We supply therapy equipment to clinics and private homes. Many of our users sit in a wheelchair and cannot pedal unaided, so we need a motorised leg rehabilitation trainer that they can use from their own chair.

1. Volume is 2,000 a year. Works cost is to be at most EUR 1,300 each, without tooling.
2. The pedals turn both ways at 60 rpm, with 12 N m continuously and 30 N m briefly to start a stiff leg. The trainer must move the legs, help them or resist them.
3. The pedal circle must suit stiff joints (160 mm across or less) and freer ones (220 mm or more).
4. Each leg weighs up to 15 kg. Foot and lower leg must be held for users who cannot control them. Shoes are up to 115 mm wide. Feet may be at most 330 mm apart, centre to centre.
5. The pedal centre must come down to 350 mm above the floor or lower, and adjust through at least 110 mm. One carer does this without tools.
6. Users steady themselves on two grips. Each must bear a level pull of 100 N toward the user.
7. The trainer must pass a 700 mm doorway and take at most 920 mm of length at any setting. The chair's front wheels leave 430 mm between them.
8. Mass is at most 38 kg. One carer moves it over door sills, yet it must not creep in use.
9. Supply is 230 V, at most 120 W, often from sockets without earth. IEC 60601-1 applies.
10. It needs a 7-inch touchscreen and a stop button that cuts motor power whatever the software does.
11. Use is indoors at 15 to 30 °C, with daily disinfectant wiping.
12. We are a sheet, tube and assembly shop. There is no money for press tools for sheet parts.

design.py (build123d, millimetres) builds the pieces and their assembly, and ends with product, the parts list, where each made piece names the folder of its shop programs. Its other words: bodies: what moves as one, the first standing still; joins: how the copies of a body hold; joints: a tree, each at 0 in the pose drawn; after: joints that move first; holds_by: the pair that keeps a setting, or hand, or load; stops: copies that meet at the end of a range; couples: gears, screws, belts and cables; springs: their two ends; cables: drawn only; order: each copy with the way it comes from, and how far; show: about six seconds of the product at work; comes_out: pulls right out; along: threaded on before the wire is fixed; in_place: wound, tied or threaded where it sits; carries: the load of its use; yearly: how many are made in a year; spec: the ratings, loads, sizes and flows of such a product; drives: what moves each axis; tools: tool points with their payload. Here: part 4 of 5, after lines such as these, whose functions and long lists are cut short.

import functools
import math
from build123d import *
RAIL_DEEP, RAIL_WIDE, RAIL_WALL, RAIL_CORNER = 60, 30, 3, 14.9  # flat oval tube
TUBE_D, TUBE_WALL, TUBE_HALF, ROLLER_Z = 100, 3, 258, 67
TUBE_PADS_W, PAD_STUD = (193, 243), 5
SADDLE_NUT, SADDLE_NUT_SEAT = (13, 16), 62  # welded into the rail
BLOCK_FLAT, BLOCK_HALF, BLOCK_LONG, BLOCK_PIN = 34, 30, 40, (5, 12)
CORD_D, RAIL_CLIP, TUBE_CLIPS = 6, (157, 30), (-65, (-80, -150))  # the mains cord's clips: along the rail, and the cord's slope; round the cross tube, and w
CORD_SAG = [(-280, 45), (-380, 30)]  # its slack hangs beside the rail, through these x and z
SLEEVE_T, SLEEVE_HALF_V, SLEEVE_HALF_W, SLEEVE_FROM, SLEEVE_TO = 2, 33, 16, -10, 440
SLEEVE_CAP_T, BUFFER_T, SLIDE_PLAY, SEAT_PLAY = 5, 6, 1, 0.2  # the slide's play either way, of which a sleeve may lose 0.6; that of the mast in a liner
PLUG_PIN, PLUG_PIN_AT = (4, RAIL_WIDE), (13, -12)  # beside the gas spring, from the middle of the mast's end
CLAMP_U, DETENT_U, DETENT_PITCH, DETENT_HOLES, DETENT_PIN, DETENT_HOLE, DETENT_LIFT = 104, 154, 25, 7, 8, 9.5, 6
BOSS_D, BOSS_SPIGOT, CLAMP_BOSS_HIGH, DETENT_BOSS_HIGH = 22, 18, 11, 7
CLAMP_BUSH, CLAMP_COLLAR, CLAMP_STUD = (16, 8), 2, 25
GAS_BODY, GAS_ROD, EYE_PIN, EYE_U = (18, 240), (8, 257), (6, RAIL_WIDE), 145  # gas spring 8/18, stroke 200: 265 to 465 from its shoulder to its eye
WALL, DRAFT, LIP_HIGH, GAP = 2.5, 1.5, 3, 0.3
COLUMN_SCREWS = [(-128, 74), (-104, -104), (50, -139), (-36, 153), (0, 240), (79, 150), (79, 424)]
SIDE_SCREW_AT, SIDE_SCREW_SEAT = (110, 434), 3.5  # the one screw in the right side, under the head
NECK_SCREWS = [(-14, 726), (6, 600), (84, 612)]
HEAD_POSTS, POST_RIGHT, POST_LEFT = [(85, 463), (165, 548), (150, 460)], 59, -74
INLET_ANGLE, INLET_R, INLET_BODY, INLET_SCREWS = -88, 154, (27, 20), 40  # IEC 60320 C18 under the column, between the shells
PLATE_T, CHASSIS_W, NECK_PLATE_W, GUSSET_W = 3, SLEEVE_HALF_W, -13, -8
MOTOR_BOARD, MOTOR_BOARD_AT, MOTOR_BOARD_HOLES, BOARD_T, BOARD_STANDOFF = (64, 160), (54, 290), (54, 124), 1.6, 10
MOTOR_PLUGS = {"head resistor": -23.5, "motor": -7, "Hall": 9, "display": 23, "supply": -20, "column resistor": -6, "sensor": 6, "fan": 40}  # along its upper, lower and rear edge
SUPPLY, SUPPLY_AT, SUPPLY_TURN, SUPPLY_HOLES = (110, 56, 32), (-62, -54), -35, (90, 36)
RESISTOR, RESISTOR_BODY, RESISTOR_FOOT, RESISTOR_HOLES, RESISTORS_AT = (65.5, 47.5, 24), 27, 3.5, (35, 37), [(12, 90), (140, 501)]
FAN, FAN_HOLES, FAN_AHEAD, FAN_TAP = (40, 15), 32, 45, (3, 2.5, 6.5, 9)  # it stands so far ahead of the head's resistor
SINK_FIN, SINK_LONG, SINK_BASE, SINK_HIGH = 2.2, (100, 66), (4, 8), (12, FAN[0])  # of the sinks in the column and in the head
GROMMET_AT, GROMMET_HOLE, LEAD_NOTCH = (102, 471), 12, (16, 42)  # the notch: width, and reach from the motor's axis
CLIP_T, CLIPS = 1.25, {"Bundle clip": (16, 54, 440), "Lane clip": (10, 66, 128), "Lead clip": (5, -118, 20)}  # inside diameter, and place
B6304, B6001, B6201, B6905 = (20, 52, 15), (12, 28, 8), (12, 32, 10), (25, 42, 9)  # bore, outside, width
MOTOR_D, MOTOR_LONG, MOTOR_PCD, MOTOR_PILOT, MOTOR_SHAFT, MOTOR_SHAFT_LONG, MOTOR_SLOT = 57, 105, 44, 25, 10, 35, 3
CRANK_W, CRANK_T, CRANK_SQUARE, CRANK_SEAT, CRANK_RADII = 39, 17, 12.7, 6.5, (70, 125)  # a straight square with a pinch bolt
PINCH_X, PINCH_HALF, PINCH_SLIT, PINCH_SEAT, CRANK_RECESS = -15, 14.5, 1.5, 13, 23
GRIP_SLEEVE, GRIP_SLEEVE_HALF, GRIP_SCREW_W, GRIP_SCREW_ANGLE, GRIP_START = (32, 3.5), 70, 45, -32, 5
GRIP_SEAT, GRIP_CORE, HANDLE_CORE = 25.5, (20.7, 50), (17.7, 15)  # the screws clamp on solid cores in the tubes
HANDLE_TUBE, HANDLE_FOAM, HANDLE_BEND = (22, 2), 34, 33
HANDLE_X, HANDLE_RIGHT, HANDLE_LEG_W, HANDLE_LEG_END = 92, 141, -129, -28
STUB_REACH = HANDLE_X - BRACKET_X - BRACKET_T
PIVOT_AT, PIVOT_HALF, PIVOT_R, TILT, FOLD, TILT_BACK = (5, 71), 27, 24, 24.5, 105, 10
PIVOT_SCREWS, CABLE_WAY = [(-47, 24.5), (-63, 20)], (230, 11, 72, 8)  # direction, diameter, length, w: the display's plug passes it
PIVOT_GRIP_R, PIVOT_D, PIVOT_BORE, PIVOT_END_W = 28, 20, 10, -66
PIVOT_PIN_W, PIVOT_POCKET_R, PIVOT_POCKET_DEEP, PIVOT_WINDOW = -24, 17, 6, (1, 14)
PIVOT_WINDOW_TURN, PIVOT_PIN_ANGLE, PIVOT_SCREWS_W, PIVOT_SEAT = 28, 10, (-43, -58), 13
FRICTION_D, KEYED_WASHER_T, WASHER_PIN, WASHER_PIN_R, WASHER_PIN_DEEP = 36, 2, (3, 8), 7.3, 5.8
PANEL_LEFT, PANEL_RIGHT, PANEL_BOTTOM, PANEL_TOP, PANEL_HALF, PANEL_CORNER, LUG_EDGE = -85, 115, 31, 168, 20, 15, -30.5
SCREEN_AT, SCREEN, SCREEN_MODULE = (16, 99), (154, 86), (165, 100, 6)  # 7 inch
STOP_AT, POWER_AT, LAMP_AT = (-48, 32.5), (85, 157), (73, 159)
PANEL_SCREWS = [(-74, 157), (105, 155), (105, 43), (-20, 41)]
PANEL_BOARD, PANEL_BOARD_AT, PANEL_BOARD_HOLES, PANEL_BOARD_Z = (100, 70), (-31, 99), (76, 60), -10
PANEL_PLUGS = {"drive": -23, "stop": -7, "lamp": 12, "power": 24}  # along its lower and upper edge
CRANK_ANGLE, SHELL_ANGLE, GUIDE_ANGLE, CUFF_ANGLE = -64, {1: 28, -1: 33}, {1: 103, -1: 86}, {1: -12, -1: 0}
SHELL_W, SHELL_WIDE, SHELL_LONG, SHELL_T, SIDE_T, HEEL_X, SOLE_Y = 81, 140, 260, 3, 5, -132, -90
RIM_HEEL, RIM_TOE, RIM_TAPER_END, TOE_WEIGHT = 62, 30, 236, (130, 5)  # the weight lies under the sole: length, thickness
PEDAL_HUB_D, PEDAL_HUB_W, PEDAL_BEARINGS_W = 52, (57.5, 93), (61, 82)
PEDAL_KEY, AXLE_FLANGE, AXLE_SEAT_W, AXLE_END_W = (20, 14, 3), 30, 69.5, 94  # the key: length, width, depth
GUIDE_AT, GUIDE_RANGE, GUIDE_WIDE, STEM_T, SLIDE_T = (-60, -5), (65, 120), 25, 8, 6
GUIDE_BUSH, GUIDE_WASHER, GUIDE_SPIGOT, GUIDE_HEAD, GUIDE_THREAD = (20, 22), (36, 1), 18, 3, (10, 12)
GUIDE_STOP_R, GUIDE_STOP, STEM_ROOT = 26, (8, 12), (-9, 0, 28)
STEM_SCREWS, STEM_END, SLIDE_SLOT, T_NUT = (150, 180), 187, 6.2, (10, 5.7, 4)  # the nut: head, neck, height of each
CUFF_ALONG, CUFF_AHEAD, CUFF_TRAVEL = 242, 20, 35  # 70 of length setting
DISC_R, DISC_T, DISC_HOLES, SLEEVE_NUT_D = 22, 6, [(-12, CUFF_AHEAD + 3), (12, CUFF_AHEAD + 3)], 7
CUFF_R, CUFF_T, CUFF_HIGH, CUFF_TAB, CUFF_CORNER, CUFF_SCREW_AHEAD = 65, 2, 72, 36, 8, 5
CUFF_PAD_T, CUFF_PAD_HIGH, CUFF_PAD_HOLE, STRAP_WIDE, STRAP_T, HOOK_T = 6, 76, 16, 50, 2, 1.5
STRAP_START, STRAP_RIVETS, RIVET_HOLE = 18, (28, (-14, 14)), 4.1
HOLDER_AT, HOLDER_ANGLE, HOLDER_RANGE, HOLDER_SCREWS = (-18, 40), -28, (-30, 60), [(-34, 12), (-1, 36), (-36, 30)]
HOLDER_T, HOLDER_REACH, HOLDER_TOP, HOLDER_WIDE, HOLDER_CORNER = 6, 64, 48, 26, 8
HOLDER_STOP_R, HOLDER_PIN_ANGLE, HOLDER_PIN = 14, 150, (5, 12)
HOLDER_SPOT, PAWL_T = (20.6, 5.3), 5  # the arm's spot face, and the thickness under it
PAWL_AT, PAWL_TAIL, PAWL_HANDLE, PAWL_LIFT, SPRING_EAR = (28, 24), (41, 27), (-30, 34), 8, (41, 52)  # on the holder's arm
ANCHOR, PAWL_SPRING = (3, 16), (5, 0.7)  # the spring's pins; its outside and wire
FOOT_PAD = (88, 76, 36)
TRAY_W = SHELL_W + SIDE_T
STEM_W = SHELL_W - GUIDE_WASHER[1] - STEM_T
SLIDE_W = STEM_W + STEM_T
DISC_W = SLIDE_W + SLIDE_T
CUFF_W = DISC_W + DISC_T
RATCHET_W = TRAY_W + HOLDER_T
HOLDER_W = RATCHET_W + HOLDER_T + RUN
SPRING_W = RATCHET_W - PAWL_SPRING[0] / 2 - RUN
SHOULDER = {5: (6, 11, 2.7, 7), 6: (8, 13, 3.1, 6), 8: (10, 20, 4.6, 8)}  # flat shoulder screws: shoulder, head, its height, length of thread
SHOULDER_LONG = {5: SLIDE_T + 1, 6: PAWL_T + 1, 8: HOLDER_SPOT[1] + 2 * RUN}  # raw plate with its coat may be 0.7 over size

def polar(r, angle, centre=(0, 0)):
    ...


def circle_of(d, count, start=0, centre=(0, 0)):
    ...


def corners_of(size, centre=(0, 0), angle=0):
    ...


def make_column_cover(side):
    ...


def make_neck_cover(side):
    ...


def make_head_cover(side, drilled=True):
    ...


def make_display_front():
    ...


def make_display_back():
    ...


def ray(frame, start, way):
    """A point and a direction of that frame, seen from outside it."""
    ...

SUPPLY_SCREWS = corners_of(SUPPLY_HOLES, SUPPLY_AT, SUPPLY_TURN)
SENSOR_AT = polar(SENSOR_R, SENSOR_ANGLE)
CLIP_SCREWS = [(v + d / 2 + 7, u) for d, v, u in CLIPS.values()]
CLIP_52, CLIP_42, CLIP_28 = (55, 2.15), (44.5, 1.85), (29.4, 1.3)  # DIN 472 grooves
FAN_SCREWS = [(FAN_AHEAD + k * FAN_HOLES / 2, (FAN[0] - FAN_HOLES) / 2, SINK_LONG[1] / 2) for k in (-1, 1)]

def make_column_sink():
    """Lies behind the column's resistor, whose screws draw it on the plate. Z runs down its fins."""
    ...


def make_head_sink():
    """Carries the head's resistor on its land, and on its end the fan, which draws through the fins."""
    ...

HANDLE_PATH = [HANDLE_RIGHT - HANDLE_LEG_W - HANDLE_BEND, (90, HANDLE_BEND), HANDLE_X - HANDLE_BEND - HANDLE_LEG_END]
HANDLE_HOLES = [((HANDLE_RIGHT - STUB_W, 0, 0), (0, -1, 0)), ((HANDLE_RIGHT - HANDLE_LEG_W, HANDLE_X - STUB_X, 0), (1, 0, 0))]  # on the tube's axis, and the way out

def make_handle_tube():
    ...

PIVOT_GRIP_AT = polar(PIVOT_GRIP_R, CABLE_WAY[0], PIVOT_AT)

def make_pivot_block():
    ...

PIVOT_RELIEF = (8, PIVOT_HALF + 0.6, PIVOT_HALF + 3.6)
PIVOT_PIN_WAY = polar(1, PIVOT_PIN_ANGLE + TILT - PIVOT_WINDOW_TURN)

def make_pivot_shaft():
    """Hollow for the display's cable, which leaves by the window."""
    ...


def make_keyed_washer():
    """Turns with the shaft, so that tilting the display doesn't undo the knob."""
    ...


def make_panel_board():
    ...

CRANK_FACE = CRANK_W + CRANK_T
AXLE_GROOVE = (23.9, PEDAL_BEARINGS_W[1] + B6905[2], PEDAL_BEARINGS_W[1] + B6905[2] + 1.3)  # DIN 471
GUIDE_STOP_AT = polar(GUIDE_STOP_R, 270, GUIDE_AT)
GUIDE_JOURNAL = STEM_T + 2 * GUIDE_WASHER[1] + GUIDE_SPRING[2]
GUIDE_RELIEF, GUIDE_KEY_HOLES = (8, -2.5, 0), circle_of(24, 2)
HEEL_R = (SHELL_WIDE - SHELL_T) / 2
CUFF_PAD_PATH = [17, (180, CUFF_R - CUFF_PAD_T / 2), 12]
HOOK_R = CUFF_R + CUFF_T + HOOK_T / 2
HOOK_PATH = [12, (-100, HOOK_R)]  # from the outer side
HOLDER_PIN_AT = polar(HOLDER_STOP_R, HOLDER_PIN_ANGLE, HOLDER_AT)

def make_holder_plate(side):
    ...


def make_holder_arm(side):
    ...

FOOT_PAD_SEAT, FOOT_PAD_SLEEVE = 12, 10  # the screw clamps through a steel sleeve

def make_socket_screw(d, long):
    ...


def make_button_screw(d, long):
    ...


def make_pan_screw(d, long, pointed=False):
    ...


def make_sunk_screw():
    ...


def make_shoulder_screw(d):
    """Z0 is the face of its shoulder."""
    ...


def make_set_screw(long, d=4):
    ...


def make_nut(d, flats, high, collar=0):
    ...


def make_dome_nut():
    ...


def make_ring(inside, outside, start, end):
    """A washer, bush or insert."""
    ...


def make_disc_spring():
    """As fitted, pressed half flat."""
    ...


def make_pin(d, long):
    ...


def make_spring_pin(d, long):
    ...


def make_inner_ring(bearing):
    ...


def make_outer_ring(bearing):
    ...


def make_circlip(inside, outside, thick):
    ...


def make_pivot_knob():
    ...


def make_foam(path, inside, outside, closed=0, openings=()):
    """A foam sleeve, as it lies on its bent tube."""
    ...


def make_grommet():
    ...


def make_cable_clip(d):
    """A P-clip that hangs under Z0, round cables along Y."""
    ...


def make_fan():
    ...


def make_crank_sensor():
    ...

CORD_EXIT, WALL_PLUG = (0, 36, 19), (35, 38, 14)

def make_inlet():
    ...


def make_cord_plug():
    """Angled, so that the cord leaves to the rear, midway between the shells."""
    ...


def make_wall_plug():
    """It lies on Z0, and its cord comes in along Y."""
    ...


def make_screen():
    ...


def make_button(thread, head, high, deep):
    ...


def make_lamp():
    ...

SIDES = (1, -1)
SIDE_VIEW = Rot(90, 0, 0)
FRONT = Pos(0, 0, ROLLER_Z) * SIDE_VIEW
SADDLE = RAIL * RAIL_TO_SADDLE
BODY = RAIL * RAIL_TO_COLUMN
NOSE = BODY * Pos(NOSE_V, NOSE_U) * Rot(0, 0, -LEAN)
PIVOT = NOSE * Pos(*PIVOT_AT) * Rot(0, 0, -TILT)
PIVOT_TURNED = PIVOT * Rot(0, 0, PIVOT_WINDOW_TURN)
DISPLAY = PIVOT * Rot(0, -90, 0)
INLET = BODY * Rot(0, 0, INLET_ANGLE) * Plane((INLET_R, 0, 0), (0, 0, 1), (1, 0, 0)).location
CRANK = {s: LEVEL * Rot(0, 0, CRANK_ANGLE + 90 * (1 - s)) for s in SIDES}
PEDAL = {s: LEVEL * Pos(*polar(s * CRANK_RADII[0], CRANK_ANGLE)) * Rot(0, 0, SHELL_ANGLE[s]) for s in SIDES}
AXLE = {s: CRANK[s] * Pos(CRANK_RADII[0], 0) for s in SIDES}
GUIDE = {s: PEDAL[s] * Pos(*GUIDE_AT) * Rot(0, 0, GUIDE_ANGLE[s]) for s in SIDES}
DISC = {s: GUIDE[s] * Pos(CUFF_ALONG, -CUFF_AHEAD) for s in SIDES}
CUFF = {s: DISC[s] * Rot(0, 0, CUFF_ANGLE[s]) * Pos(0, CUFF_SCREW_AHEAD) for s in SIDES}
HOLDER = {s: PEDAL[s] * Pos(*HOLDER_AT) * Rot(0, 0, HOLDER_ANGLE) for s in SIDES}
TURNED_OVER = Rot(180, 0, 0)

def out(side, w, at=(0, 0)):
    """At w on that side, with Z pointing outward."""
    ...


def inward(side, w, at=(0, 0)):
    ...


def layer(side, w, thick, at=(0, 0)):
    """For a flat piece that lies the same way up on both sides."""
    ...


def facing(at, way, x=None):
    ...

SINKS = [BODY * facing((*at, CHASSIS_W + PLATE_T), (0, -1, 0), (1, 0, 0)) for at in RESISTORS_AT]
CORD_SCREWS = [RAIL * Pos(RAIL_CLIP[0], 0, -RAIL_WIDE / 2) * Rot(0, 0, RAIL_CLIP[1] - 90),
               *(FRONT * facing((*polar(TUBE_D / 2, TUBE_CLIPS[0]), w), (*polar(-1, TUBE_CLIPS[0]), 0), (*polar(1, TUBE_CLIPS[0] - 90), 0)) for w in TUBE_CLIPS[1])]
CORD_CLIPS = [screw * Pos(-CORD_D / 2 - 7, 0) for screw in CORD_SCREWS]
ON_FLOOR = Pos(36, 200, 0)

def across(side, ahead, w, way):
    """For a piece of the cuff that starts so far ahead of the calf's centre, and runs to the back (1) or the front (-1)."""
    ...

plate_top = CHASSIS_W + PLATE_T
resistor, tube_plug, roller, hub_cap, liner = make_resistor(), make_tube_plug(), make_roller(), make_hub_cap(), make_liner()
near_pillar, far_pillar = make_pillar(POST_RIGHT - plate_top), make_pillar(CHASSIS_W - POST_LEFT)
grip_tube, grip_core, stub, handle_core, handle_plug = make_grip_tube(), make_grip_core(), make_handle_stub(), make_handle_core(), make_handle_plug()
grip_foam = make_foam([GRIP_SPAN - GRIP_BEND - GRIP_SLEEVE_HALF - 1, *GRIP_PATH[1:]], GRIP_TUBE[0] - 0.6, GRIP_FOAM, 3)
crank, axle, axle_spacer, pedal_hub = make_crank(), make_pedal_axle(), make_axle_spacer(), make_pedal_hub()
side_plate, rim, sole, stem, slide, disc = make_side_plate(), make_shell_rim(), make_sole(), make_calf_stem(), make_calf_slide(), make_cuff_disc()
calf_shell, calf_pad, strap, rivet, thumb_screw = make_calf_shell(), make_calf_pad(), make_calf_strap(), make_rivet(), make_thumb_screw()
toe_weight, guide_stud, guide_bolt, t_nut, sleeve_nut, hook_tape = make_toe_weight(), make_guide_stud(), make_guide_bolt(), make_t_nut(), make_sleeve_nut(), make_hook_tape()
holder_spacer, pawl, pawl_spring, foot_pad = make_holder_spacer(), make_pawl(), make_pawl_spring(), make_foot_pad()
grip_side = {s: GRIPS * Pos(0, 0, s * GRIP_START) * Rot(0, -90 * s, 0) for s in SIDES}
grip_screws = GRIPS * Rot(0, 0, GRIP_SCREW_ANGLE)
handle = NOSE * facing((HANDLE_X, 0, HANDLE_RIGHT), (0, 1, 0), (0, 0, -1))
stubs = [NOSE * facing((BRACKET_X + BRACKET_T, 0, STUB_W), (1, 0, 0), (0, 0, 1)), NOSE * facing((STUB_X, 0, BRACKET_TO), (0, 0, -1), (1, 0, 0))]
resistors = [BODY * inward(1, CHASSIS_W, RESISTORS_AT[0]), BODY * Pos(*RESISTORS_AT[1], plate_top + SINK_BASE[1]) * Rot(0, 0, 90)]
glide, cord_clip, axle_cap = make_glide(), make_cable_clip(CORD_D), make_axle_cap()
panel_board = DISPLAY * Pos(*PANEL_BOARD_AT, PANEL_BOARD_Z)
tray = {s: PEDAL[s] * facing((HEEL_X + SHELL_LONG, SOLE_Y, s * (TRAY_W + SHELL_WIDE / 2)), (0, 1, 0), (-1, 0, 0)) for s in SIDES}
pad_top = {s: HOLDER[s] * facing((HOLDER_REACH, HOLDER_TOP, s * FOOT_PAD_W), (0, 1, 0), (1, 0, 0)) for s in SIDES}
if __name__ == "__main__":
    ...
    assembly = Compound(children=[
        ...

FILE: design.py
        *[BODY * Pos(*at, plate_top) * make_pan_screw(3, 8) for at in SUPPLY_SCREWS],  # Supply screw
        *[place * resistor for place in resistors],  # Brake resistor
        *[place * Pos(*at, RESISTOR_FOOT) * make_button_screw(4, 16) for place in resistors for at in corners_of(RESISTOR_HOLES)],  # Resistor screw
        SINKS[0] * make_column_sink(),  # Column sink-1
        SINKS[1] * make_head_sink(),  # Head sink-1
        SINKS[1] * Pos(FAN_AHEAD, FAN[0] / 2, SINK_LONG[1] / 2) * make_fan(),  # Fan-1
        *[SINKS[1] * Pos(x, y, z + FAN[1]) * make_button_screw(3, 20) for x, y, z in FAN_SCREWS],  # Fan screw
        BODY * out(-1, -GUSSET_W, SENSOR_AT) * make_crank_sensor(),  # Crank sensor-1
        BODY * Pos(*GROMMET_AT, CHASSIS_W) * make_grommet(),  # Grommet-1
        BODY * Pos(*CLIPS["Bundle clip"][1:], CHASSIS_W) * make_cable_clip(CLIPS["Bundle clip"][0]),  # Bundle clip-1
        BODY * Pos(*CLIPS["Lane clip"][1:], CHASSIS_W) * make_cable_clip(CLIPS["Lane clip"][0]),  # Lane clip-1
        BODY * Pos(*CLIPS["Lead clip"][1:], CHASSIS_W) * make_cable_clip(CLIPS["Lead clip"][0]),  # Lead clip-1
        *[BODY * inward(1, CHASSIS_W - 2 * CLIP_T, at) * make_pan_screw(3, 6) for at in CLIP_SCREWS],  # Clip screw
        INLET * make_inlet(),  # Mains inlet-1
        *[INLET * Pos(*at, 3) * make_pan_screw(3, 8) for at in circle_of(INLET_SCREWS, 2, 90)],  # Inlet screw
        INLET * make_cord_plug(),  # Cord plug-1
        *[place * cord_clip for place in CORD_CLIPS],  # Cord clip
        *[place * inward(1, -2 * CLIP_T) * make_pan_screw(3, 6) for place in CORD_SCREWS],  # Cord clip screw
        ON_FLOOR * make_wall_plug(),  # Wall plug-1
        # Covers
        BODY * make_column_cover(1),  # Right column cover-1
        BODY * make_column_cover(-1),  # Left column cover-1
        BODY * make_neck_cover(1),  # Right neck cover-1
        BODY * make_neck_cover(-1),  # Left neck cover-1
        *[BODY * inward(1, CHASSIS_W - 2, at) * make_pan_screw(3.9, 13, True) for at in COLUMN_SCREWS + NECK_SCREWS],  # Cover screw
        BODY * Pos(*SIDE_SCREW_AT, plate_top + SIDE_SCREW_SEAT) * make_pan_screw(3, 6),  # Side screw-1
        BODY * make_head_cover(1),  # Right head cover-1
        BODY * make_head_cover(-1),  # Left head cover-1
        *[BODY * inward(1, POST_RIGHT, at) * make_ring(4, 5, -8, 0) for at in HEAD_POSTS],  # Head insert
        *[BODY * inward(1, POST_RIGHT, at) * near_pillar for at in HEAD_POSTS],  # Right pillar
        *[BODY * inward(1, CHASSIS_W, at) * far_pillar for at in HEAD_POSTS],  # Left pillar
        *[BODY * out(-1, WALL - POST_LEFT, at) * make_button_screw(4, 10) for at in HEAD_POSTS],  # Head screw
        # Grips and transport handle
        *[grip_side[s] * grip_tube for s in SIDES],  # Grip tube
        *[grip_side[s] * Pos(GRIP_SLEEVE_HALF + 1 - GRIP_START, 0, 0) * grip_foam for s in SIDES],  # Grip foam
        *[grip_screws * out(s, GRIP_START) * grip_core for s in SIDES],  # Grip core
        *[grip_screws * facing((GRIP_SLEEVE[0] / 2, 0, s * GRIP_SCREW_W), (1, 0, 0)) * make_button_screw(5, 16) for s in SIDES],  # Grip screw
        handle * make_handle_tube(),  # Handle tube-1
        handle * make_foam(HANDLE_PATH, HANDLE_TUBE[0] - 0.6, HANDLE_FOAM, 0, HANDLE_HOLES),  # Handle foam-1
        *[NOSE * place * handle_plug for place in (Pos(HANDLE_X, 0, HANDLE_RIGHT), facing((HANDLE_LEG_END, 0, HANDLE_LEG_W), (-1, 0, 0)))],  # Handle plug
        *[place * stub for place in stubs],  # Handle stub
        *[place * facing((-HANDLE_CORE[1] / 2, 0, STUB_REACH), (1, 0, 0), (0, 0, 1)) * handle_core for place in stubs],  # Handle core
        *[place * Pos(0, 0, STUB_REACH + HANDLE_TUBE[0] / 2) * make_socket_screw(5, 70) for place in stubs],  # Handle bolt
        # Display
        NOSE * make_pivot_block(),  # Pivot block-1
        *[NOSE * Pos(*at, plate_top) * make_socket_screw(5, 12) for at in PIVOT_SCREWS],  # Pivot block screw
        NOSE * Pos(*PIVOT_GRIP_AT, PIVOT_HALF - 0.5) * make_set_screw(20),  # Cable grip screw-1
        PIVOT_TURNED * make_pivot_shaft(),  # Pivot shaft-1
        PIVOT_TURNED * Pos(0, 0, PIVOT_PIN_W) * facing((*(6 * k for k in PIVOT_PIN_WAY), 0), (*PIVOT_PIN_WAY, 0)) * make_pin(4, 8),  # Pivot pin-1
        *[PIVOT * out(s, PIVOT_HALF) * make_ring(PIVOT_D + 0.3, FRICTION_D, 0, 1) for s in SIDES],  # Friction washer
        PIVOT_TURNED * Pos(WASHER_PIN_R, 0, PIVOT_RELIEF[1] - WASHER_PIN_DEEP) * make_pin(*WASHER_PIN),  # Washer pin-1
        PIVOT_TURNED * Pos(0, 0, PIVOT_HALF + 1) * make_keyed_washer(),  # Keyed washer-1
        PIVOT * Pos(0, 0, PIVOT_HALF + 1 + KEYED_WASHER_T) * make_ring(10.5, 20, 0, 0.5),  # Knob washer-1
        PIVOT * Pos(0, 0, PIVOT_HALF + 1 + KEYED_WASHER_T + 0.7) * make_pivot_knob(),  # Pivot knob-1

        DISPLAY * make_display_front(),  # Display front-1
        DISPLAY * make_display_back(),  # Display back-1
        *[DISPLAY * out(-1, PIVOT_SEAT, (w, 0)) * make_button_screw(4, 8) for w in PIVOT_SCREWS_W],  # Pivot screw
        *[DISPLAY * out(-1, WALL, at) * make_pan_screw(2.9, 9.5, True) for at in PANEL_SCREWS],  # Display screw
        DISPLAY * Pos(*SCREEN_AT, PANEL_HALF - WALL) * make_screen(),  # Touchscreen-1
        panel_board * make_panel_board(),  # Panel board-1
        *[panel_board * Pos(*at, BOARD_T) * make_pan_screw(2.9, 9.5, True) for at in corners_of(PANEL_BOARD_HOLES)],  # Panel board screw
        DISPLAY * Pos(*STOP_AT, PANEL_HALF) * make_button(16, 20.5, 3, 18),  # Stop button-1
        DISPLAY * inward(1, PANEL_HALF - WALL, STOP_AT) * make_nut(16, 19, 3),  # Stop button nut-1
        DISPLAY * Pos(*POWER_AT, PANEL_HALF) * make_button(8, 12.5, 1.5, 15),  # Power button-1
        DISPLAY * inward(1, PANEL_HALF - WALL, POWER_AT) * make_nut(8, 10, 2.5),  # Power button nut-1
        DISPLAY * Pos(*LAMP_AT, PANEL_HALF - WALL - 1) * make_lamp(),  # Lamp-1
        # Cranks and pedals
        *[CRANK[s] * out(s, CRANK_W + CRANK_T / 2) * crank for s in SIDES],  # Crank
        *[CRANK[s] * out(s, CRANK_FACE - CRANK_SEAT) * make_ring(8.4, 22, 0, 2) for s in SIDES],  # Crank washer
        *[CRANK[s] * out(s, CRANK_FACE - CRANK_SEAT + 2) * make_button_screw(8, 16) for s in SIDES],  # Crank bolt
        *[CRANK[s] * facing((PINCH_X, -PINCH_HALF, s * (CRANK_W + CRANK_T / 2)), (0, -1, 0)) * make_socket_screw(6, 35) for s in SIDES],  # Pinch bolt
        *[CRANK[s] * facing((PINCH_X, PINCH_HALF, s * (CRANK_W + CRANK_T / 2)), (0, 1, 0)) * make_dome_nut() for s in SIDES],  # Pinch nut
        *[AXLE[s] * out(s, 0) * axle for s in SIDES],  # Pedal axle
        *[AXLE[s] * out(s, AXLE_SEAT_W) * make_socket_screw(8, 30) for s in SIDES],  # Axle screw
        *[AXLE[s] * out(s, 0) * axle_spacer for s in SIDES],  # Axle spacer
        *[AXLE[s] * out(s, AXLE_GROOVE[1]) * make_circlip(AXLE_GROOVE[0], 30, 1.2) for s in SIDES],  # Axle circlip
        *[AXLE[s] * out(s, w) * make_inner_ring(B6905) for s in SIDES for w in PEDAL_BEARINGS_W],  # Pedal bearing inner
        *[PEDAL[s] * out(s, w) * make_outer_ring(B6905) for s in SIDES for w in PEDAL_BEARINGS_W],  # Pedal bearing outer
        *[PEDAL[s] * inward(s, PEDAL_BEARINGS_W[0]) * make_circlip(37, CLIP_42[0], 1.75) for s in SIDES],  # Pedal circlip
        *[PEDAL[s] * inward(s, 0) * pedal_hub for s in SIDES],  # Pedal hub
        *[PEDAL[s] * out(s, 0) * axle_cap for s in SIDES],  # Axle cap
        *[PEDAL[s] * layer(s, SHELL_W, SIDE_T) * side_plate for s in SIDES],  # Side plate
        *[tray[s] * Pos(0, -HEEL_R, 0) * rim for s in SIDES],  # Shell rim
        *[tray[s] * Pos(0, 0, TOE_WEIGHT[1]) * sole for s in SIDES],  # Sole
        *[tray[s] * toe_weight for s in SIDES],  # Toe weight
        # Calf guides
        *[PEDAL[s] * inward(s, SHELL_W, GUIDE_AT) * guide_stud for s in SIDES],  # Guide stud
        *[PEDAL[s] * inward(s, TRAY_W, GUIDE_STOP_AT) * make_pin(*GUIDE_STOP) for s in SIDES],  # Guide stop
        *[GUIDE[s] * layer(s, STEM_W, STEM_T) * stem for s in SIDES],  # Calf stem
        *[GUIDE[s] * out(s, STEM_W) * make_ring(*GUIDE_BUSH, 0, STEM_T) for s in SIDES],  # Guide bush
        *[GUIDE[s] * inward(s, w) * make_ring(GUIDE_BUSH[0] + 0.2, GUIDE_WASHER[0], 0, GUIDE_WASHER[1]) for s in SIDES for w in (SHELL_W, STEM_W)],  # Guide washer
        *[GUIDE[s] * inward(s, STEM_W - GUIDE_WASHER[1]) * make_disc_spring() for s in SIDES],  # Disc spring
        *[PEDAL[s] * inward(s, SHELL_W - GUIDE_JOURNAL, GUIDE_AT) * guide_bolt for s in SIDES],  # Guide bolt
        *[GUIDE[s] * layer(s, SLIDE_W, SLIDE_T) * slide for s in SIDES],  # Calf slide
        *[GUIDE[s] * out(s, SLIDE_W, (STEM_SCREWS[0], 0)) * make_shoulder_screw(5) for s in SIDES],  # Slide screw
        *[GUIDE[s] * inward(s, STEM_W, (STEM_SCREWS[1], 0)) * thumb_screw for s in SIDES],  # Thumb screw
        *[GUIDE[s] * out(s, DISC_W, (STEM_SCREWS[1], 0)) * t_nut for s in SIDES],  # Slide nut
        *[DISC[s] * layer(s, DISC_W, DISC_T) * disc for s in SIDES],  # Cuff disc
        *[DISC[s] * inward(s, SLIDE_W, at) * make_button_screw(5, 12) for s in SIDES for at in DISC_HOLES],  # Disc screw
        *[DISC[s] * inward(s, DISC_W) * make_button_screw(5, 10) for s in SIDES],  # Cuff screw
        *[DISC[s] * out(s, CUFF_W + CUFF_T) * sleeve_nut for s in SIDES],  # Cuff nut
        *[CUFF[s] * across(s, CUFF_TAB, CUFF_W + CUFF_T / 2, 1) * calf_shell for s in SIDES],  # Calf shell
        *[CUFF[s] * across(s, CUFF_PAD_PATH[0], CUFF_W + CUFF_T + CUFF_PAD_T / 2, 1) * calf_pad for s in SIDES],  # Calf pad
        *[CUFF[s] * across(s, HOOK_PATH[0], CUFF_W + CUFF_T + CUFF_R + HOOK_R, 1) * hook_tape for s in SIDES],  # Hook tape
        *[CUFF[s] * across(s, STRAP_START, CUFF_W + CUFF_T + STRAP_T / 2, -1) * strap for s in SIDES],  # Calf strap
        *[CUFF[s] * inward(s, CUFF_W, (x, -STRAP_RIVETS[0])) * rivet for s in SIDES for x in STRAP_RIVETS[1]],  # Strap rivet
        # Foot holders
        *[PEDAL[s] * layer(s, TRAY_W, HOLDER_T) * holder_spacer for s in SIDES],  # Holder spacer
        PEDAL[1] * Pos(0, 0, RATCHET_W) * make_holder_plate(1),  # Right holder plate-1
        PEDAL[-1] * Pos(0, 0, -RATCHET_W) * make_holder_plate(-1),  # Left holder plate-1
        *[PEDAL[s] * out(s, RATCHET_W + HOLDER_T, at) * make_sunk_screw() for s in SIDES for at in HOLDER_SCREWS],  # Holder screw
        *[PEDAL[s] * out(s, RATCHET_W, HOLDER_PIN_AT) * make_pin(*HOLDER_PIN) for s in SIDES],  # Holder pin
        *[HOLDER[s] * out(s, RATCHET_W + HOLDER_T) * make_shoulder_screw(8) for s in SIDES],  # Holder pivot
        HOLDER[1] * Pos(0, 0, HOLDER_W) * make_holder_arm(1),  # Right holder arm-1
        HOLDER[-1] * Pos(0, 0, -HOLDER_W) * make_holder_arm(-1),  # Left holder arm-1
        *[HOLDER[s] * layer(s, HOLDER_W - (SHOULDER_LONG[6] + PAWL_T) / 2, PAWL_T) * pawl for s in SIDES],  # Pawl
        *[HOLDER[s] * inward(s, HOLDER_W, PAWL_AT) * make_shoulder_screw(6) for s in SIDES],  # Pawl screw
        *[HOLDER[s] * out(s, TRAY_W + 1, at) * make_spring_pin(*ANCHOR) for s in SIDES for at in (PAWL_TAIL, SPRING_EAR)],  # Spring anchor
        *[HOLDER[s] * facing((PAWL_TAIL[0], PAWL_TAIL[1] + ANCHOR[0] / 2, s * SPRING_W), (0, 1, 0)) * pawl_spring for s in SIDES],  # Pawl spring
        *[pad_top[s] * Pos(0, 0, -0.4 * FOOT_PAD[2]) * foot_pad for s in SIDES],  # Foot pad
        *[pad_top[s] * make_ring(6.4, FOOT_PAD_SLEEVE, -FOOT_PAD_SEAT, 0) for s in SIDES],  # Pad sleeve
        *[pad_top[s] * Pos(0, 0, -FOOT_PAD_SEAT) * TURNED_OVER * make_ring(6.4, 18, 0, 1.6) for s in SIDES],  # Pad washer
        *[pad_top[s] * Pos(0, 0, -FOOT_PAD_SEAT - 1.6) * TURNED_OVER * make_button_screw(6, 25) for s in SIDES],  # Pad screw
        *[pad_top[s] * Pos(0, 0, HOLDER_T) * make_ring(6, 20, 0, 5) for s in SIDES],  # Pad nut
    ])


# ================================================================ Product

def spot(frame, *point):
    return [round(v, 3) for v in (frame * Pos(*point)).position]


def heading(frame, *way):
    return [round(v, 5) for v in ray(frame, (0, 0, 0), way)[1]]


def one(*names):
    return [f"{name}-1" for name in names]


def many(count, *names):
    return [f"{name}-{k + 1}" for name in names for k in range(count)]


def own(side, *names, count=1):
    """The copies on one side, of pieces that have so many on each."""
    return [f"{name}-{k + 1 + count * (side < 0)}" for name in names for k in range(count)]


def made(material, finish, *names, **more):
    return {name: {"folder": name.lower().replace(" ", "_"), "material": material, "finish": finish, **more} for name in names}


def standard(size, *names, **more):
    return {name: {"bought": size, **more} for name in names}


def bought(title, material, finish, grams, *threads, **more):
    return {"bought": title, "material": material, "finish": finish, "grams": grams, **({"threads": list(threads)} if threads else {}), **more}


def thread(male, d, pitch, start, end, at=(0, 0)):
    return {"male": male, "d": d, "pitch": pitch, "from": [*at, start], "to": [*at, end]}


def put(copies, way, travel=40):
    return {"put": copies, "from": way, "travel": travel}


def group(name, first, *steps):
    return {"group": name, "steps": [{"put": first}, *steps]}


def lead(d, finish, *runs):
    """A cable along runs (body, frame, corners), each corner rounded to 3.5 diameters."""
    bodies, points = zip(*[(body, Vector(spot(frame, *corner))) for body, frame, corners in runs for corner in corners])
    legs = [b - a for a, b in zip(points, points[1:])]
    through = [(bodies[0], points[0], legs[0])]
    room = [leg.length * (0.48 if 0 < k < len(legs) - 1 else 0.95) for k, leg in enumerate(legs)]
    for body, at, before, after, *most in zip(bodies[1:], points[1:], legs, legs[1:], room, room[1:]):
        reach = min(3.5 * d * math.tan(math.radians(before.get_angle(after)) / 2), *most)
        through += [(body, at + leg.normalized() * k * reach, leg) for k, leg in ((-1, before), (1, after))[reach < 1:]]
    through.append((bodies[-1], points[-1], legs[-1]))
    return {"d": d, "finish": finish, "through": [[body, [round(v, 1) for v in at], [round(v, 3) for v in way.normalized()]] for body, at, way in through]}


HAND = {1: "right", -1: "left"}
ASIDE = {s: [0, -s, 0] for s in SIDES}
RIGHT, LEFT, DOWN = ASIDE[1], ASIDE[-1], [0, 0, -1]
MAST_UP, MAST_DOWN, FRONT_EDGE = heading(BODY, 0, 1, 0), heading(BODY, 0, -1, 0), heading(BODY, 1, 0, 0)
UNDER_SADDLE, SCREEN_SIDE, PANEL_REAR = heading(SADDLE, 0, 0, -1), heading(DISPLAY, 0, 0, 1), heading(DISPLAY, 0, 0, -1)
ARM, RATCHET = ({s: f"{HAND[s].title()} holder {part}-1" for s in SIDES} for part in ("arm", "plate"))
STEEL, BLACK, WHITE = "mild steel S235", "black plastic", "#f2f2ee plastic"
MOTOR = "brushless motor 24 V 125 W, 0.6 N m at 2000 rpm, 1.5 N m peak, 0.1 N m/A, with Hall sensors and a thermistor in its winding"
GAS_SPRING = "gas spring 8/18, stroke 200, 200 N"
PLUNGER = "sprung index plunger M14x1.5, pin 8"


def motor_plug(name, edge, reach):
    """A cable's first run from a plug on the motor board's upper (1) or lower (-1) edge."""
    return [(MOTOR_BOARD_AT[0] - MOTOR_PLUGS[name], MOTOR_BOARD_AT[1] + edge * (MOTOR_BOARD[1] / 2 + k), 3) for k in (1, reach)]


def through_clip(name, aside=0, up=0):
    """A cable's straight run through a clip, so far off its middle."""
    d, v, u = CLIPS[name]
    return [(v + aside, u + along, CHASSIS_W - CLIP_T - d / 2 + up) for along in (-20, 14)]


def through_grommet(aside, low, high):
    return [(GROMMET_AT[0], GROMMET_AT[1] + aside, w) for w in (low, high)]


FAN_WAY = [*((MOTOR_BOARD_AT[0] - MOTOR_BOARD[0] / 2 - k, MOTOR_BOARD_AT[1] + MOTOR_PLUGS["fan"], 3) for k in (0.5, 13)), (24, 372, -10), (57, 400, -6),
           *through_clip("Bundle clip", 3.2, -4.6), (68, 472, -5), *through_grommet(-2.2, -5, 54), (RESISTORS_AT[1][0] + FAN_AHEAD - FAN[0] / 2, 466, 54)]


def mains_cord():
    """From its plug to the clip on the rail, with slack for the whole height slide; then round, and along the floor to the front."""
    w, (x, y, z) = -CLIP_T - CORD_D / 2, CORD_EXIT
    return [("column", INLET, [(x, y, z), (x, y + 16, z)]), ("base", SIDE_VIEW, [(*at, -RAIL_WIDE / 2 - 1.5 * CORD_D) for at in CORD_SAG]),
            ("base", CORD_CLIPS[0], [(0, 22, w), (0, -23, w), (*polar(34, -15, (0, -23)), w)]),
            ("base", FRONT, [(32, 8 - ROLLER_Z, w - RAIL_WIDE / 2)]), ("base", CORD_CLIPS[1], [(0, 20, w)]), ("base", CORD_CLIPS[2], [(0, -14, w)]),
            ("base", ON_FLOOR, [(0, along, WALL_PLUG[2] / 2) for along in (-12, 0)])]


def supply_lead(end):
    """A cable's first run from the supply's mains end (1) or 24 V end (-1)."""
    return [(*polar(end * (SUPPLY[0] / 2 + k), SUPPLY_TURN, SUPPLY_AT), 0) for k in (0, 20)]


def panel_plug(name, edge, reach):
    """A cable's last run to a plug of the panel board."""
    return [(PANEL_BOARD_AT[0] + PANEL_PLUGS[name], PANEL_BOARD_AT[1] + edge * (PANEL_BOARD[1] / 2 + k), PANEL_BOARD_Z + 4.5) for k in (reach, 0.5)]


def into_sleeve(copy, k):
    """Laid on the mast's front (1) or rear (-1) edge, and pushed up into the sleeve's mouth."""
    return {"put": [copy], "path": [[110 * v for v in MAST_DOWN], [15 * k * v for v in FRONT_EDGE], [60 * v for v in RIGHT]]}


def foot_shell_steps(s):
    outer, inner = ASIDE[s], ASIDE[-s]
    rings = [own(s, "Pedal bearing inner", "Pedal bearing outer", count=2)[k::2] for k in (0, 1)]
    washers, anchors = own(s, "Guide washer", count=2), own(s, "Spring anchor", count=2)
    up, down, along, under = heading(HOLDER[s], 0, 1, 0), heading(HOLDER[s], 0, -1, 0), heading(CUFF[s], 1, 0, 0), heading(PEDAL[s], 0, -1, 0)
    return [
        group(f"{HAND[s]} axle", own(s, "Pedal axle"), put(rings[0], outer), put(own(s, "Axle spacer"), outer), put(rings[1], outer), put(own(s, "Axle circlip"), outer)),
        group(f"{HAND[s]} stem", own(s, "Calf stem"), put(own(s, "Guide bush"), inner)),
        group(f"{HAND[s]} cuff", own(s, "Calf shell"), *(put(own(s, name), along, 90) for name in ("Calf pad", "Hook tape", "Calf strap")),
              put(own(s, "Strap rivet", count=2), inner, 20), put(own(s, "Cuff nut"), outer), put(own(s, "Cuff disc"), inner), put(own(s, "Cuff screw"), inner),
              put(own(s, "Calf slide"), inner), put(own(s, "Disc screw", count=2), inner)),
        group(f"{HAND[s]} pawl", own(s, "Pawl"), put(anchors[:1], inner)),
        group(f"{HAND[s]} holder", [ARM[s]], put(anchors[1:], inner), put([f"@{HAND[s]} pawl"], inner), put(own(s, "Pawl screw"), inner), put(own(s, "Pawl spring"), inner),
              *(put(own(s, name), down, 50) for name in ("Pad sleeve", "Foot pad", "Pad washer", "Pad screw")), put(own(s, "Pad nut"), up)),
        group(f"{HAND[s]} shell", own(s, "Side plate"), *(put(own(s, name), inner) for name in ("Pedal hub", "Guide stud", "Guide stop")),
              put(own(s, "Shell rim"), outer), put(own(s, "Sole"), under), put(own(s, "Toe weight"), under),
              put([f"@{HAND[s]} axle"], inner, 60), put(own(s, "Pedal circlip"), inner),
              put(own(s, "Holder spacer"), outer, 20), put([RATCHET[s]], outer, 20), put(own(s, "Holder screw", count=3), outer, 25), put(own(s, "Holder pin"), outer, 20),
              put(washers[:1], inner), put([f"@{HAND[s]} stem"], inner), put(washers[1:], inner), put(own(s, "Disc spring"), inner), put(own(s, "Guide bolt"), inner),
              put([f"@{HAND[s]} cuff"], heading(GUIDE[s], 1, 0, 0), 120), put(own(s, "Slide screw", "Slide nut"), outer, 25), put(own(s, "Thumb screw"), inner)),
        put(own(s, "Crank"), outer), put(own(s, "Crank washer"), outer), put(own(s, "Crank bolt"), outer),
        put(own(s, "Pinch bolt"), heading(CRANK[s], 0, -1, 0), 45), put(own(s, "Pinch nut"), heading(CRANK[s], 0, 1, 0), 20),
        put([f"@{HAND[s]} shell"], outer), put(own(s, "Axle screw"), outer, 65), put(own(s, "Axle cap"), outer, 20),
        put([f"@{HAND[s]} holder"], outer, 25), put(own(s, "Holder pivot"), outer, 25)]


def foot_shell_bodies(s):
    return {
        f"{HAND[s]} shell": [*own(s, "Pedal hub", "Axle cap", "Pedal circlip", "Side plate", "Shell rim", "Sole", "Toe weight", "Guide stud", "Guide bolt", "Guide stop", "Disc spring", "Holder spacer",
                                  "Holder pin", "Holder pivot"), RATCHET[s], *own(s, "Pedal bearing outer", "Guide washer", count=2), *own(s, "Holder screw", count=3)],
        f"{HAND[s]} stem": own(s, "Calf stem", "Guide bush", "Slide screw", "Slide nut"),
        f"{HAND[s]} thumb screw": own(s, "Thumb screw"),
        f"{HAND[s]} cuff": [*own(s, "Calf slide", "Cuff disc", "Cuff screw", "Cuff nut", "Calf shell", "Calf pad", "Hook tape", "Calf strap"), *own(s, "Disc screw", "Strap rivet", count=2)],
        f"{HAND[s]} holder": [ARM[s], *own(s, "Foot pad", "Pad sleeve", "Pad washer", "Pad screw", "Pad nut", "Pawl screw", "Pawl spring"), own(s, "Spring anchor", count=2)[1]],
        f"{HAND[s]} pawl": [*own(s, "Pawl"), own(s, "Spring anchor", count=2)[0]]}


def foot_shell_joints(s):
    hand = HAND[s]
    return [
        # The foot holds the shell. Empty, it hangs sole down, level with its guide upright and tipped 25 degrees at most; it has room for a whole turn only with the column raised
        {"name": f"{hand} pedal", "type": "hinge", "on": "crank", "moves": f"{hand} shell", "at": spot(PEDAL[s], 0, 0, s * SHELL_W), "axis": LEFT, "after": {"height": (DETENT_HOLES - 1) * DETENT_PITCH}, "holds_by": "hand"},
        # A drag of 1 N m keeps the empty guide, which weighs 0.8 N m at most, where it is left; the shin feels it as 4 N.
        {"name": f"{hand} guide", "type": "hinge", "on": f"{hand} shell", "moves": f"{hand} stem", "at": spot(GUIDE[s], 0, 0, s * STEM_W), "axis": RIGHT,
         "range": [a - GUIDE_ANGLE[s] for a in GUIDE_RANGE], "holds_by": [own(s, "Guide washer", count=2)[1], *own(s, "Calf stem")]},
        {"name": f"{hand} thumb screw", "type": "screw", "on": f"{hand} stem", "moves": f"{hand} thumb screw", "at": spot(GUIDE[s], STEM_SCREWS[1], 0, s * STEM_W), "axis": ASIDE[-s], "pitch": 0.8, "range": [0, 7.5 * 360], "comes_out": True},
        {"name": f"{hand} cuff", "type": "slide", "on": f"{hand} stem", "moves": f"{hand} cuff", "at": spot(GUIDE[s], STEM_SCREWS[1], 0, s * SLIDE_W), "axis": heading(GUIDE[s], 1, 0, 0),
         "range": [-CUFF_TRAVEL, CUFF_TRAVEL], "after": {f"{hand} thumb screw": 180}, "holds_by": own(s, "Slide nut", "Calf slide")},
        # The pad comes down to 44 above the sole, in steps of about 11.
        {"name": f"{hand} holder", "type": "hinge", "on": f"{hand} shell", "moves": f"{hand} holder", "at": spot(HOLDER[s], 0, 0, s * HOLDER_W), "axis": RIGHT,
         "range": list(HOLDER_RANGE), "after": {f"{hand} pawl": PAWL_LIFT}, "holds_by": [*own(s, "Pawl"), RATCHET[s]]},
        {"name": f"{hand} pawl", "type": "hinge", "on": f"{hand} holder", "moves": f"{hand} pawl", "at": spot(HOLDER[s], *PAWL_AT, s * HOLDER_W), "axis": LEFT, "range": [0, PAWL_LIFT]}]


def foot_shell_stops(s):
    hand = HAND[s]
    return [*({"joint": f"{hand} guide", "at": a - GUIDE_ANGLE[s], "between": own(s, "Calf stem", "Guide stop")} for a in GUIDE_RANGE),
            *({"joint": f"{hand} cuff", "at": k * CUFF_TRAVEL, "between": own(s, "Calf slide", stop)} for k, stop in ((1, "Slide screw"), (-1, "Slide nut"))),
            *({"joint": f"{hand} holder", "at": a, "between": [ARM[s], *own(s, "Holder pin")]} for a in HOLDER_RANGE),
            {"joint": f"{hand} pawl", "at": 0, "between": [*own(s, "Pawl"), RATCHET[s]]},
            {"joint": f"{hand} pawl", "at": PAWL_LIFT, "between": [own(s, "Spring anchor", count=2)[0], ARM[s]]}]


def foot_shell_joins(s):
    return [*([*own(s, a, b), how] for a, b, how in (
                ("Shell rim", "Side plate", "weld"), ("Sole", "Shell rim", "weld"), ("Toe weight", "Sole", "weld"), ("Toe weight", "Shell rim", "weld"),
                ("Pedal hub", "Side plate", "weld"), ("Guide stud", "Side plate", "weld"), ("Guide stop", "Side plate", "weld"),
                ("Guide bush", "Calf stem", "press"), ("Calf pad", "Calf shell", "glue"), ("Hook tape", "Calf shell", "glue"),
                ("Pedal circlip", "Pedal hub", "snap"), ("Axle circlip", "Pedal axle", "snap"), ("Axle cap", "Pedal hub", "snap"))),
            *([ring, *own(s, "Pedal axle"), "press"] for ring in own(s, "Pedal bearing inner", count=2)),
            *([pin, seat, "press"] for pin, seat in zip(own(s, "Holder pin") + own(s, "Spring anchor", count=2), [RATCHET[s], *own(s, "Pawl"), ARM[s]]))]


def pawl_spring_ends(s):
    ends = [[f"{HAND[s]} {body}", spot(HOLDER[s], x, y + k * ANCHOR[0] / 2, s * SPRING_W)] for body, (x, y), k in (("pawl", PAWL_TAIL, 1), ("holder", SPRING_EAR, -1))]
    return {"copy": own(s, "Pawl spring")[0], "from": ends[0], "to": ends[1]}


def pedalling(degrees, seconds):
    """The feet keep both shells at their angle while the crank turns."""
    return {"move": {"crank": degrees, "right pedal": -degrees, "left pedal": -degrees}, "seconds": seconds, "steady": True}


product = {
    "name": "Motorised leg rehabilitation trainer",
    "yearly": 2000,
    "pieces": {
        **made("structural steel S355", "chrome", "Rail", "Rear foot"),
        **made(STEEL, "#f2f2ee paint", "Cross tube"),
        **made("aluminium A356", "black paint", "Saddle"),
        **made("aluminium 6063-T6", "aluminium", "Clamp block"),
        **made("aluminium 6063-T6", "#1c1c1e aluminium", "Column sink", "Head sink"),
        **made("PP", BLACK, "Axle cap"),
        **made("PA6-GF30", BLACK, "Tube plug", "Crank pulley"),
        **made("PA6", BLACK, "Roller", "Hub cap"),
        **made("structural steel S355", "zinc steel", "Chassis plate", "Sleeve", "Sleeve cap", "Neck plate", "Gusset", "Inlet bracket"),
        **made(STEEL, "zinc steel", "Crank housing", "Counter housing", "Grip sleeve", "Handle bracket", "Detent boss", "Clamp boss"),
        **made("acetal (POM)", BLACK, "Liner", "Mast plug"),
        **made("rubber NBR", "black rubber", "Buffer"),
        **made("brass C360", "brass", "Clamp pad"),
        **made("alloy steel 42CrMo4", "zinc steel", "Crankshaft", "Countershaft"),
        **made("free-cutting steel 11SMnPb30", "zinc steel", "Crank hub", "Crank spacer", "Motor pulley", "Idler post", "Idler pulley", "Pedal axle", "Axle spacer", "Pivot shaft"),
        **made("free-cutting steel 11SMnPb30", "zinc steel", "Guide bolt", threads=[thread(True, GUIDE_THREAD[0], 1.5, -GUIDE_THREAD[1], GUIDE_RELIEF[1])]),
        **made(STEEL, "black paint", "Guide stud", threads=[thread(False, GUIDE_THREAD[0], 1.5, -SIDE_T, GUIDE_JOURNAL)]),
        **made(STEEL, "black paint", "Pedal hub", "Toe weight"),
        **made("aluminium 6061-T6", "aluminium", "Step pulley", "Crank", "Handle stub", "Grip core", "Handle core"),
        **made("aluminium 6061-T6", "black paint", "Calf stem", "Calf slide"),
        **made("aluminium 6061-T6", "#f2f2ee paint", "Pivot block"),
        **made("PC-ABS V0", WHITE, *(f"{hand} {part} cover" for hand in ("Right", "Left") for part in ("column", "neck", "head")), "Display front", "Display back"),
        **made("stainless steel 304", "stainless steel", "Grip tube", "Handle tube", *(f"{hand} holder {part}" for hand in ("Right", "Left") for part in ("plate", "arm")),
               "Pawl spring", "Keyed washer"),
        **made("structural steel S355", "black paint", "Side plate", "Shell rim", "Sole"),
        **made("structural steel S355", "#f07818 paint", "Pawl"),
        **made("aluminium 5052-H32", "black paint", "Calf shell"),
        **made("aluminium 5052-H32", "dark grey paint", "Cuff disc"),
        **made("aluminium 5052-H32", "aluminium", "Holder spacer"),
        **made("foam", "black rubber", "Calf pad", "Foot pad"),
        **made("fabric", "black fabric", "Calf strap"),
        **made("FR4", "green plastic", "Motor board", "Panel board"),
        **made("structural steel S355", "zinc steel", "Chassis rib"),
        # Machine screws on what turns, swings or carries the drive have a nylon patch
        **standard("ISO4762 M8x40", "Saddle bolt"),
        **standard("ISO4762 M8x30", "Axle screw"),
        **standard("ISO4762 M6x35", "Pinch bolt", finish="blackened steel"),
        **standard("ISO4762 M6x8", "Stop screw"),
        **standard("ISO4762 M5x70", "Handle bolt", finish="blackened steel"),
        **standard("ISO4762 M5x12", "Step pulley screw", "Pivot block screw"),
        **standard("ISO4762 M5x10", "Motor screw"),
        **standard("ISO7380 M8x16", "Idler screw", "Crank bolt"),
        **standard("ISO7380 M6x25", "Pad screw"),
        **standard("ISO7380 M5x16", "Grip screw", finish="blackened steel"),
        **standard("ISO7380 M5x12", "Disc screw", finish="zinc steel"),
        **standard("ISO7380 M5x10", "Cuff screw", finish="zinc steel"),
        **standard("ISO7380 M4x16", "Resistor screw"),
        **standard("ISO7380 M4x10", "Head screw"),
        **standard("ISO7380 M4x8", "Pulley screw", "Pivot screw"),
        **standard("ISO7380 M3x20", "Fan screw"),
        **standard("ISO10642 M5x16", "Holder screw"),
        **standard("ISO7045 M3x8", "Inlet screw", "Supply screw"),
        **standard("ISO7045 M3x6", "Board screw", "Clip screw", "Cord clip screw", "Side screw"),
        **standard("TAPPING 3.9x13", "Cover screw"),
        **standard("TAPPING 2.9x9.5", "Display screw", "Panel board screw"),
        **standard("ISO4026 M4x6", "Motor pulley screw"),
        **standard("ISO4026 M5x10", "Liner screw"),
        **standard("ISO4035 M5", "Liner nut"),
        **standard("ISO7040 M8", "Gas spring nut"),
        **standard("DIN1587 M6", "Pinch nut", finish="blackened steel"),
        **standard("ISO7089 M4", "Pulley washer"),
        **standard("DIN137 M10", "Knob washer"),
        **standard("ISO2338 8x12", "Guide stop", finish="black paint"),
        **standard("ISO2338 5x12", "Holder pin"),
        **standard("ISO2338 4x8", "Pivot pin"),
        **standard("ISO2338 3x8", "Washer pin"),
        **standard("INSERT M4x8", "Head insert"),
        **standard(f"STANDOFF M3x{BOARD_STANDOFF}", "Board standoff"),
        **standard("RIVET 4x4", "Strap rivet"),
        **standard("BEARING 6304", "Crank bearing inner", "Crank bearing outer"),
        **standard("BEARING 6001", "Counter bearing inner", "Counter bearing outer"),
        **standard("BEARING 6201", "Idler inner", "Idler outer"),
        **standard("MAGNET 6x3", "Magnet"),
        **standard("LED 3", "Lamp", finish="green plastic"),
        # A foot's 430 N put 1.8 kN on the outer of a pedal's bearings, and a step of 1,000 N puts 4.1 kN on it.
        **{f"Pedal bearing {ring}": bought("sealed ball bearing 6905-2RS, 25 x 42 x 9, static rating 4.5 kN", "bearing steel", "steel", grams) for ring, grams in (("inner", 16), ("outer", 26))},
        "Rail cap": bought("ribbed plug for flat oval tube 60 x 30", "LDPE", BLACK, 8),
        "Foot cap": bought("ribbed end cap for tube 60 x 20", "LDPE", BLACK, 22),
        "Handle plug": bought("ribbed plug for tube 22", "LDPE", BLACK, 3),
        "Blanking plug": bought("ribbed blanking plug for a hole of 17.5", "LDPE", WHITE, 1),
        "Rear pad": bought("rubber foot 26 x 10 with M5 stud", "rubber", "black rubber", 9, thread(True, PAD_STUD, 0.8, 0, 8)),
        "Front pad": bought("rubber foot 24 x 17 with M5 stud", "rubber", "black rubber", 11, thread(True, PAD_STUD, 0.8, 0, 8)),
        "Saddle nut": bought("round weld nut M8, 13 x 16", "mild steel", "chrome", 11, thread(False, 8, 1.25, 0, SADDLE_NUT[1])),
        "Cap screw": bought("countersunk thread-forming screw 4 x 16", "steel", "zinc steel", 1.5, thread(True, 4, -1.8, -2, -16)),
        **{name: bought(f"slotted spring pin ISO 8752 {d} x {long}", "spring steel", "blackened steel", grams)
           for name, (d, long), grams in (("Eye pin", EYE_PIN, 4.2), ("Plug pin", PLUG_PIN, 1.9), ("Block pin", BLOCK_PIN, 1.2), ("Spring anchor", ANCHOR, 0.6))},
        **{name: bought(f"flat shoulder screw {SHOULDER[d][0]} x {SHOULDER_LONG[d]:g}, M{d} x {SHOULDER[d][3]}", "stainless steel", "stainless steel", grams, thread(True, d, pitch, 0, -SHOULDER[d][3]))
           for name, d, pitch, grams in (("Slide screw", 5, 0.8, 4), ("Pawl screw", 6, 1, 6), ("Holder pivot", 8, 1.25, 17))},
        "Gas spring rod": bought(GAS_SPRING, "steel", "chrome", 105),

        "Gas spring cylinder": bought(GAS_SPRING, "steel", "black paint", 135, thread(True, 8, 1.25, 0, SLEEVE_CAP_T + 11)),
        "Plug glide": bought("smooth spring plunger 10 x 13 with acetal ball, travel 2, 35 N as fitted", "stainless steel", "stainless steel", 4),
        "Clamp knob": bought("mushroom knob 53 with steel stud M10 x 25", "steel", BLACK, 95, thread(True, 10, 1.5, 0, -CLAMP_STUD)),
        "Clamp bush": bought("threaded reducing bush M16x1.5 to M10, with collar", "steel", "nickel", 11, thread(True, CLAMP_BUSH[0], 1.5, 0, -CLAMP_BUSH[1]), thread(False, 10, 1.5, CLAMP_COLLAR, -CLAMP_BUSH[1])),
        "Detent body": bought(PLUNGER, "steel", "blackened steel", 14, thread(True, 14, 1.5, 0, -DETENT_BOSS_HIGH - SLEEVE_T)),
        "Detent pin": bought(PLUNGER, "steel", BLACK, 18),
        "Crank circlip": bought("circlip DIN 472 52 x 2", "spring steel", "blackened steel", 8.2, flexible=True),
        "Counter circlip": bought("circlip DIN 472 28 x 1.2", "spring steel", "blackened steel", 1.8, flexible=True),
        "Pedal circlip": bought("circlip DIN 472 42 x 1.75", "spring steel", "blackened steel", 5.4, flexible=True),
        "Axle circlip": bought("circlip DIN 471 25 x 1.2", "spring steel", "blackened steel", 1.9, flexible=True),
        "Idler circlip": bought("circlip DIN 471 12 x 1", "spring steel", "blackened steel", 0.5, flexible=True),
        "Crank key": bought("parallel key DIN 6885 A 5 x 5 x 18", "steel C45", "steel", 3.3),
        "Counter key": bought("parallel key DIN 6885 A 4 x 4 x 16", "steel C45", "steel", 1.9),
        "Step pulley washer": bought("washer DIN 440 M5", "steel", "zinc steel", 3.6),
        **dict.fromkeys(("Crank washer", "Idler washer"), bought("washer 8.4 x 22 x 2", "steel", "zinc steel", 5)),
        "Pad sleeve": bought("spacer sleeve 6.4 x 10 x 12", "steel", "zinc steel", 4.4),
        "Pad washer": bought("washer ISO 7093 M6", "steel", "zinc steel", 2.8),
        "Guide washer": bought("thrust washer 20 x 36 x 1, ground to 0.03", "phenolic laminate", BLACK, 1),
        "Cover washer": bought("thrust washer 30 x 38 x 2", "PTFE", WHITE, 1.8),
        "Disc spring": bought("light disc spring 35 x 20.4 x 0.5, free height 1.3, 117 N as fitted", "spring steel", "blackened steel", 2.5),
        "Guide bush": bought("wrapped plain bush 20 x 22 x 8, lined with PTFE", "bronze", "brass", 4),
        "Slide nut": bought("T-slot nut DIN 508 M5 x 6", "steel", "blackened steel", 3.6, thread(False, 5, 0.8, -T_NUT[2], T_NUT[2])),
        "Cuff nut": bought("sleeve nut M5 with flat head 15", "steel", "nickel", 3, thread(False, 5, 0.8, -6, 2)),
        "Hook tape": bought("self-adhesive hook tape, 50 wide", "fabric", "black fabric", 4),
        "Friction washer": bought("fibre friction washer 20.3 x 36 x 1", "phenolic laminate", BLACK, 1),
        "Motor stator": bought(MOTOR, "steel", "black paint", 950, *(thread(False, 5, 0.8, 0, 10, at) for at in circle_of(MOTOR_PCD, 4, 45))),
        "Motor rotor": bought(MOTOR, "steel", "steel", 350),
        "Crank belt": bought("ribbed belt 4 PJ 1626", "rubber CR", "black rubber", 58),
        "Motor belt": bought("elastic ribbed belt 4 EPJ 483", "rubber CR", "black rubber", 18),
        "Supply": bought("medical power supply 100-240 V to 24 V 150 W, potted in an insulating case, class II with 2 MOPP, with two mains fuses", "PBT-GF30", BLACK, 350,
                         *(thread(False, 3, 0.5, 0, 7, at) for at in corners_of(SUPPLY_HOLES))),
        "Brake resistor": bought("aluminium-clad resistor 10 ohm 100 W with thermal switch, which opens at 100 C", "aluminium", "brass", 120),
        "Fan": bought("axial fan 40 x 40 x 15, 24 V 1.5 W, 15 m3/h, 55 Pa", "PBT-GF30", BLACK, 22),
        "Crank sensor": bought("Hall sensor M8x1, 5-24 V", "stainless steel", "stainless steel", 8, thread(True, 8, 1, 0, -11)),
        "Mains inlet": bought("mains inlet IEC 60320 C18, 250 V 10 A", "PA6", BLACK, 12),
        "Cord plug": bought("angled connector IEC 60320 C17 of the mains cord, 250 V 10 A", "PVC", BLACK, 25),
        "Wall plug": bought("plug CEE 7/16 of the mains cord, 250 V 2.5 A", "PVC", BLACK, 20),
        "Cord clip": bought(f"nylon P-clip {CORD_D}", "PA6", BLACK, CORD_D / 10),
        "Grommet": bought("grommet 8 for a hole of 12", "rubber", "black rubber", 0.6),
        **{name: bought(f"nylon P-clip {d}", "PA6", BLACK, d / 10) for name, (d, v, u) in CLIPS.items()},
        "Right pillar": bought("hexagon standoff M4 x 40", "steel", "zinc steel", 13, thread(True, 4, 0.7, 0, -8), thread(False, 4, 0.7, POST_RIGHT - CHASSIS_W - PLATE_T, POST_RIGHT - CHASSIS_W - PLATE_T - 10)),
        "Left pillar": bought("hexagon standoff M4 x 90", "steel", "zinc steel", 29, thread(True, 4, 0.7, 0, -8), thread(False, 4, 0.7, CHASSIS_W - POST_LEFT, CHASSIS_W - POST_LEFT - 10)),
        "Grip foam": bought("closed grip sleeve 34 for a tube of 25", "foam", "black rubber", 22),
        "Handle foam": bought("grip sleeve 34 for a tube of 22", "foam", "black rubber", 45),
        "Cable grip screw": bought("nylon set screw M4 x 20", "PA6", WHITE, 0.25, thread(True, 4, 0.7, 0, -20)),
        "Pivot knob": bought("round knob 42 with M10 bush", "PA6", BLACK, 30, thread(False, 10, 1.5, 0, 13)),
        "Touchscreen": bought("7 inch colour screen with resistive touch, 5 V 2 W", "glass", "#15181c plastic", 170),
        "Stop button": bought("stop button 16 mm, normally closed, 24 V 1 A", "PA6", "#d01c1c plastic", 9, thread(True, 16, 1, 0, -10)),
        "Stop button nut": bought("panel nut M16x1", "brass", "nickel", 3, thread(False, 16, 1, 0, 3)),
        "Power button": bought("push button 8 mm, 24 V 0.5 A", "PA6", "light grey plastic", 3, thread(True, 8, 0.75, 0, -10)),
        "Power button nut": bought("panel nut M8x0.75", "brass", "nickel", 1, thread(False, 8, 0.75, 0, 2.5)),
        "Thumb screw": bought("flat knurled screw DIN 653 M5 x 16", "steel", "blackened steel", 12, thread(True, 5, 0.8, 0, -16)),
        "Pad nut": bought("flat knurled nut M6", "PA6", BLACK, 4, thread(False, 6, 1, 0, 5)),
    },
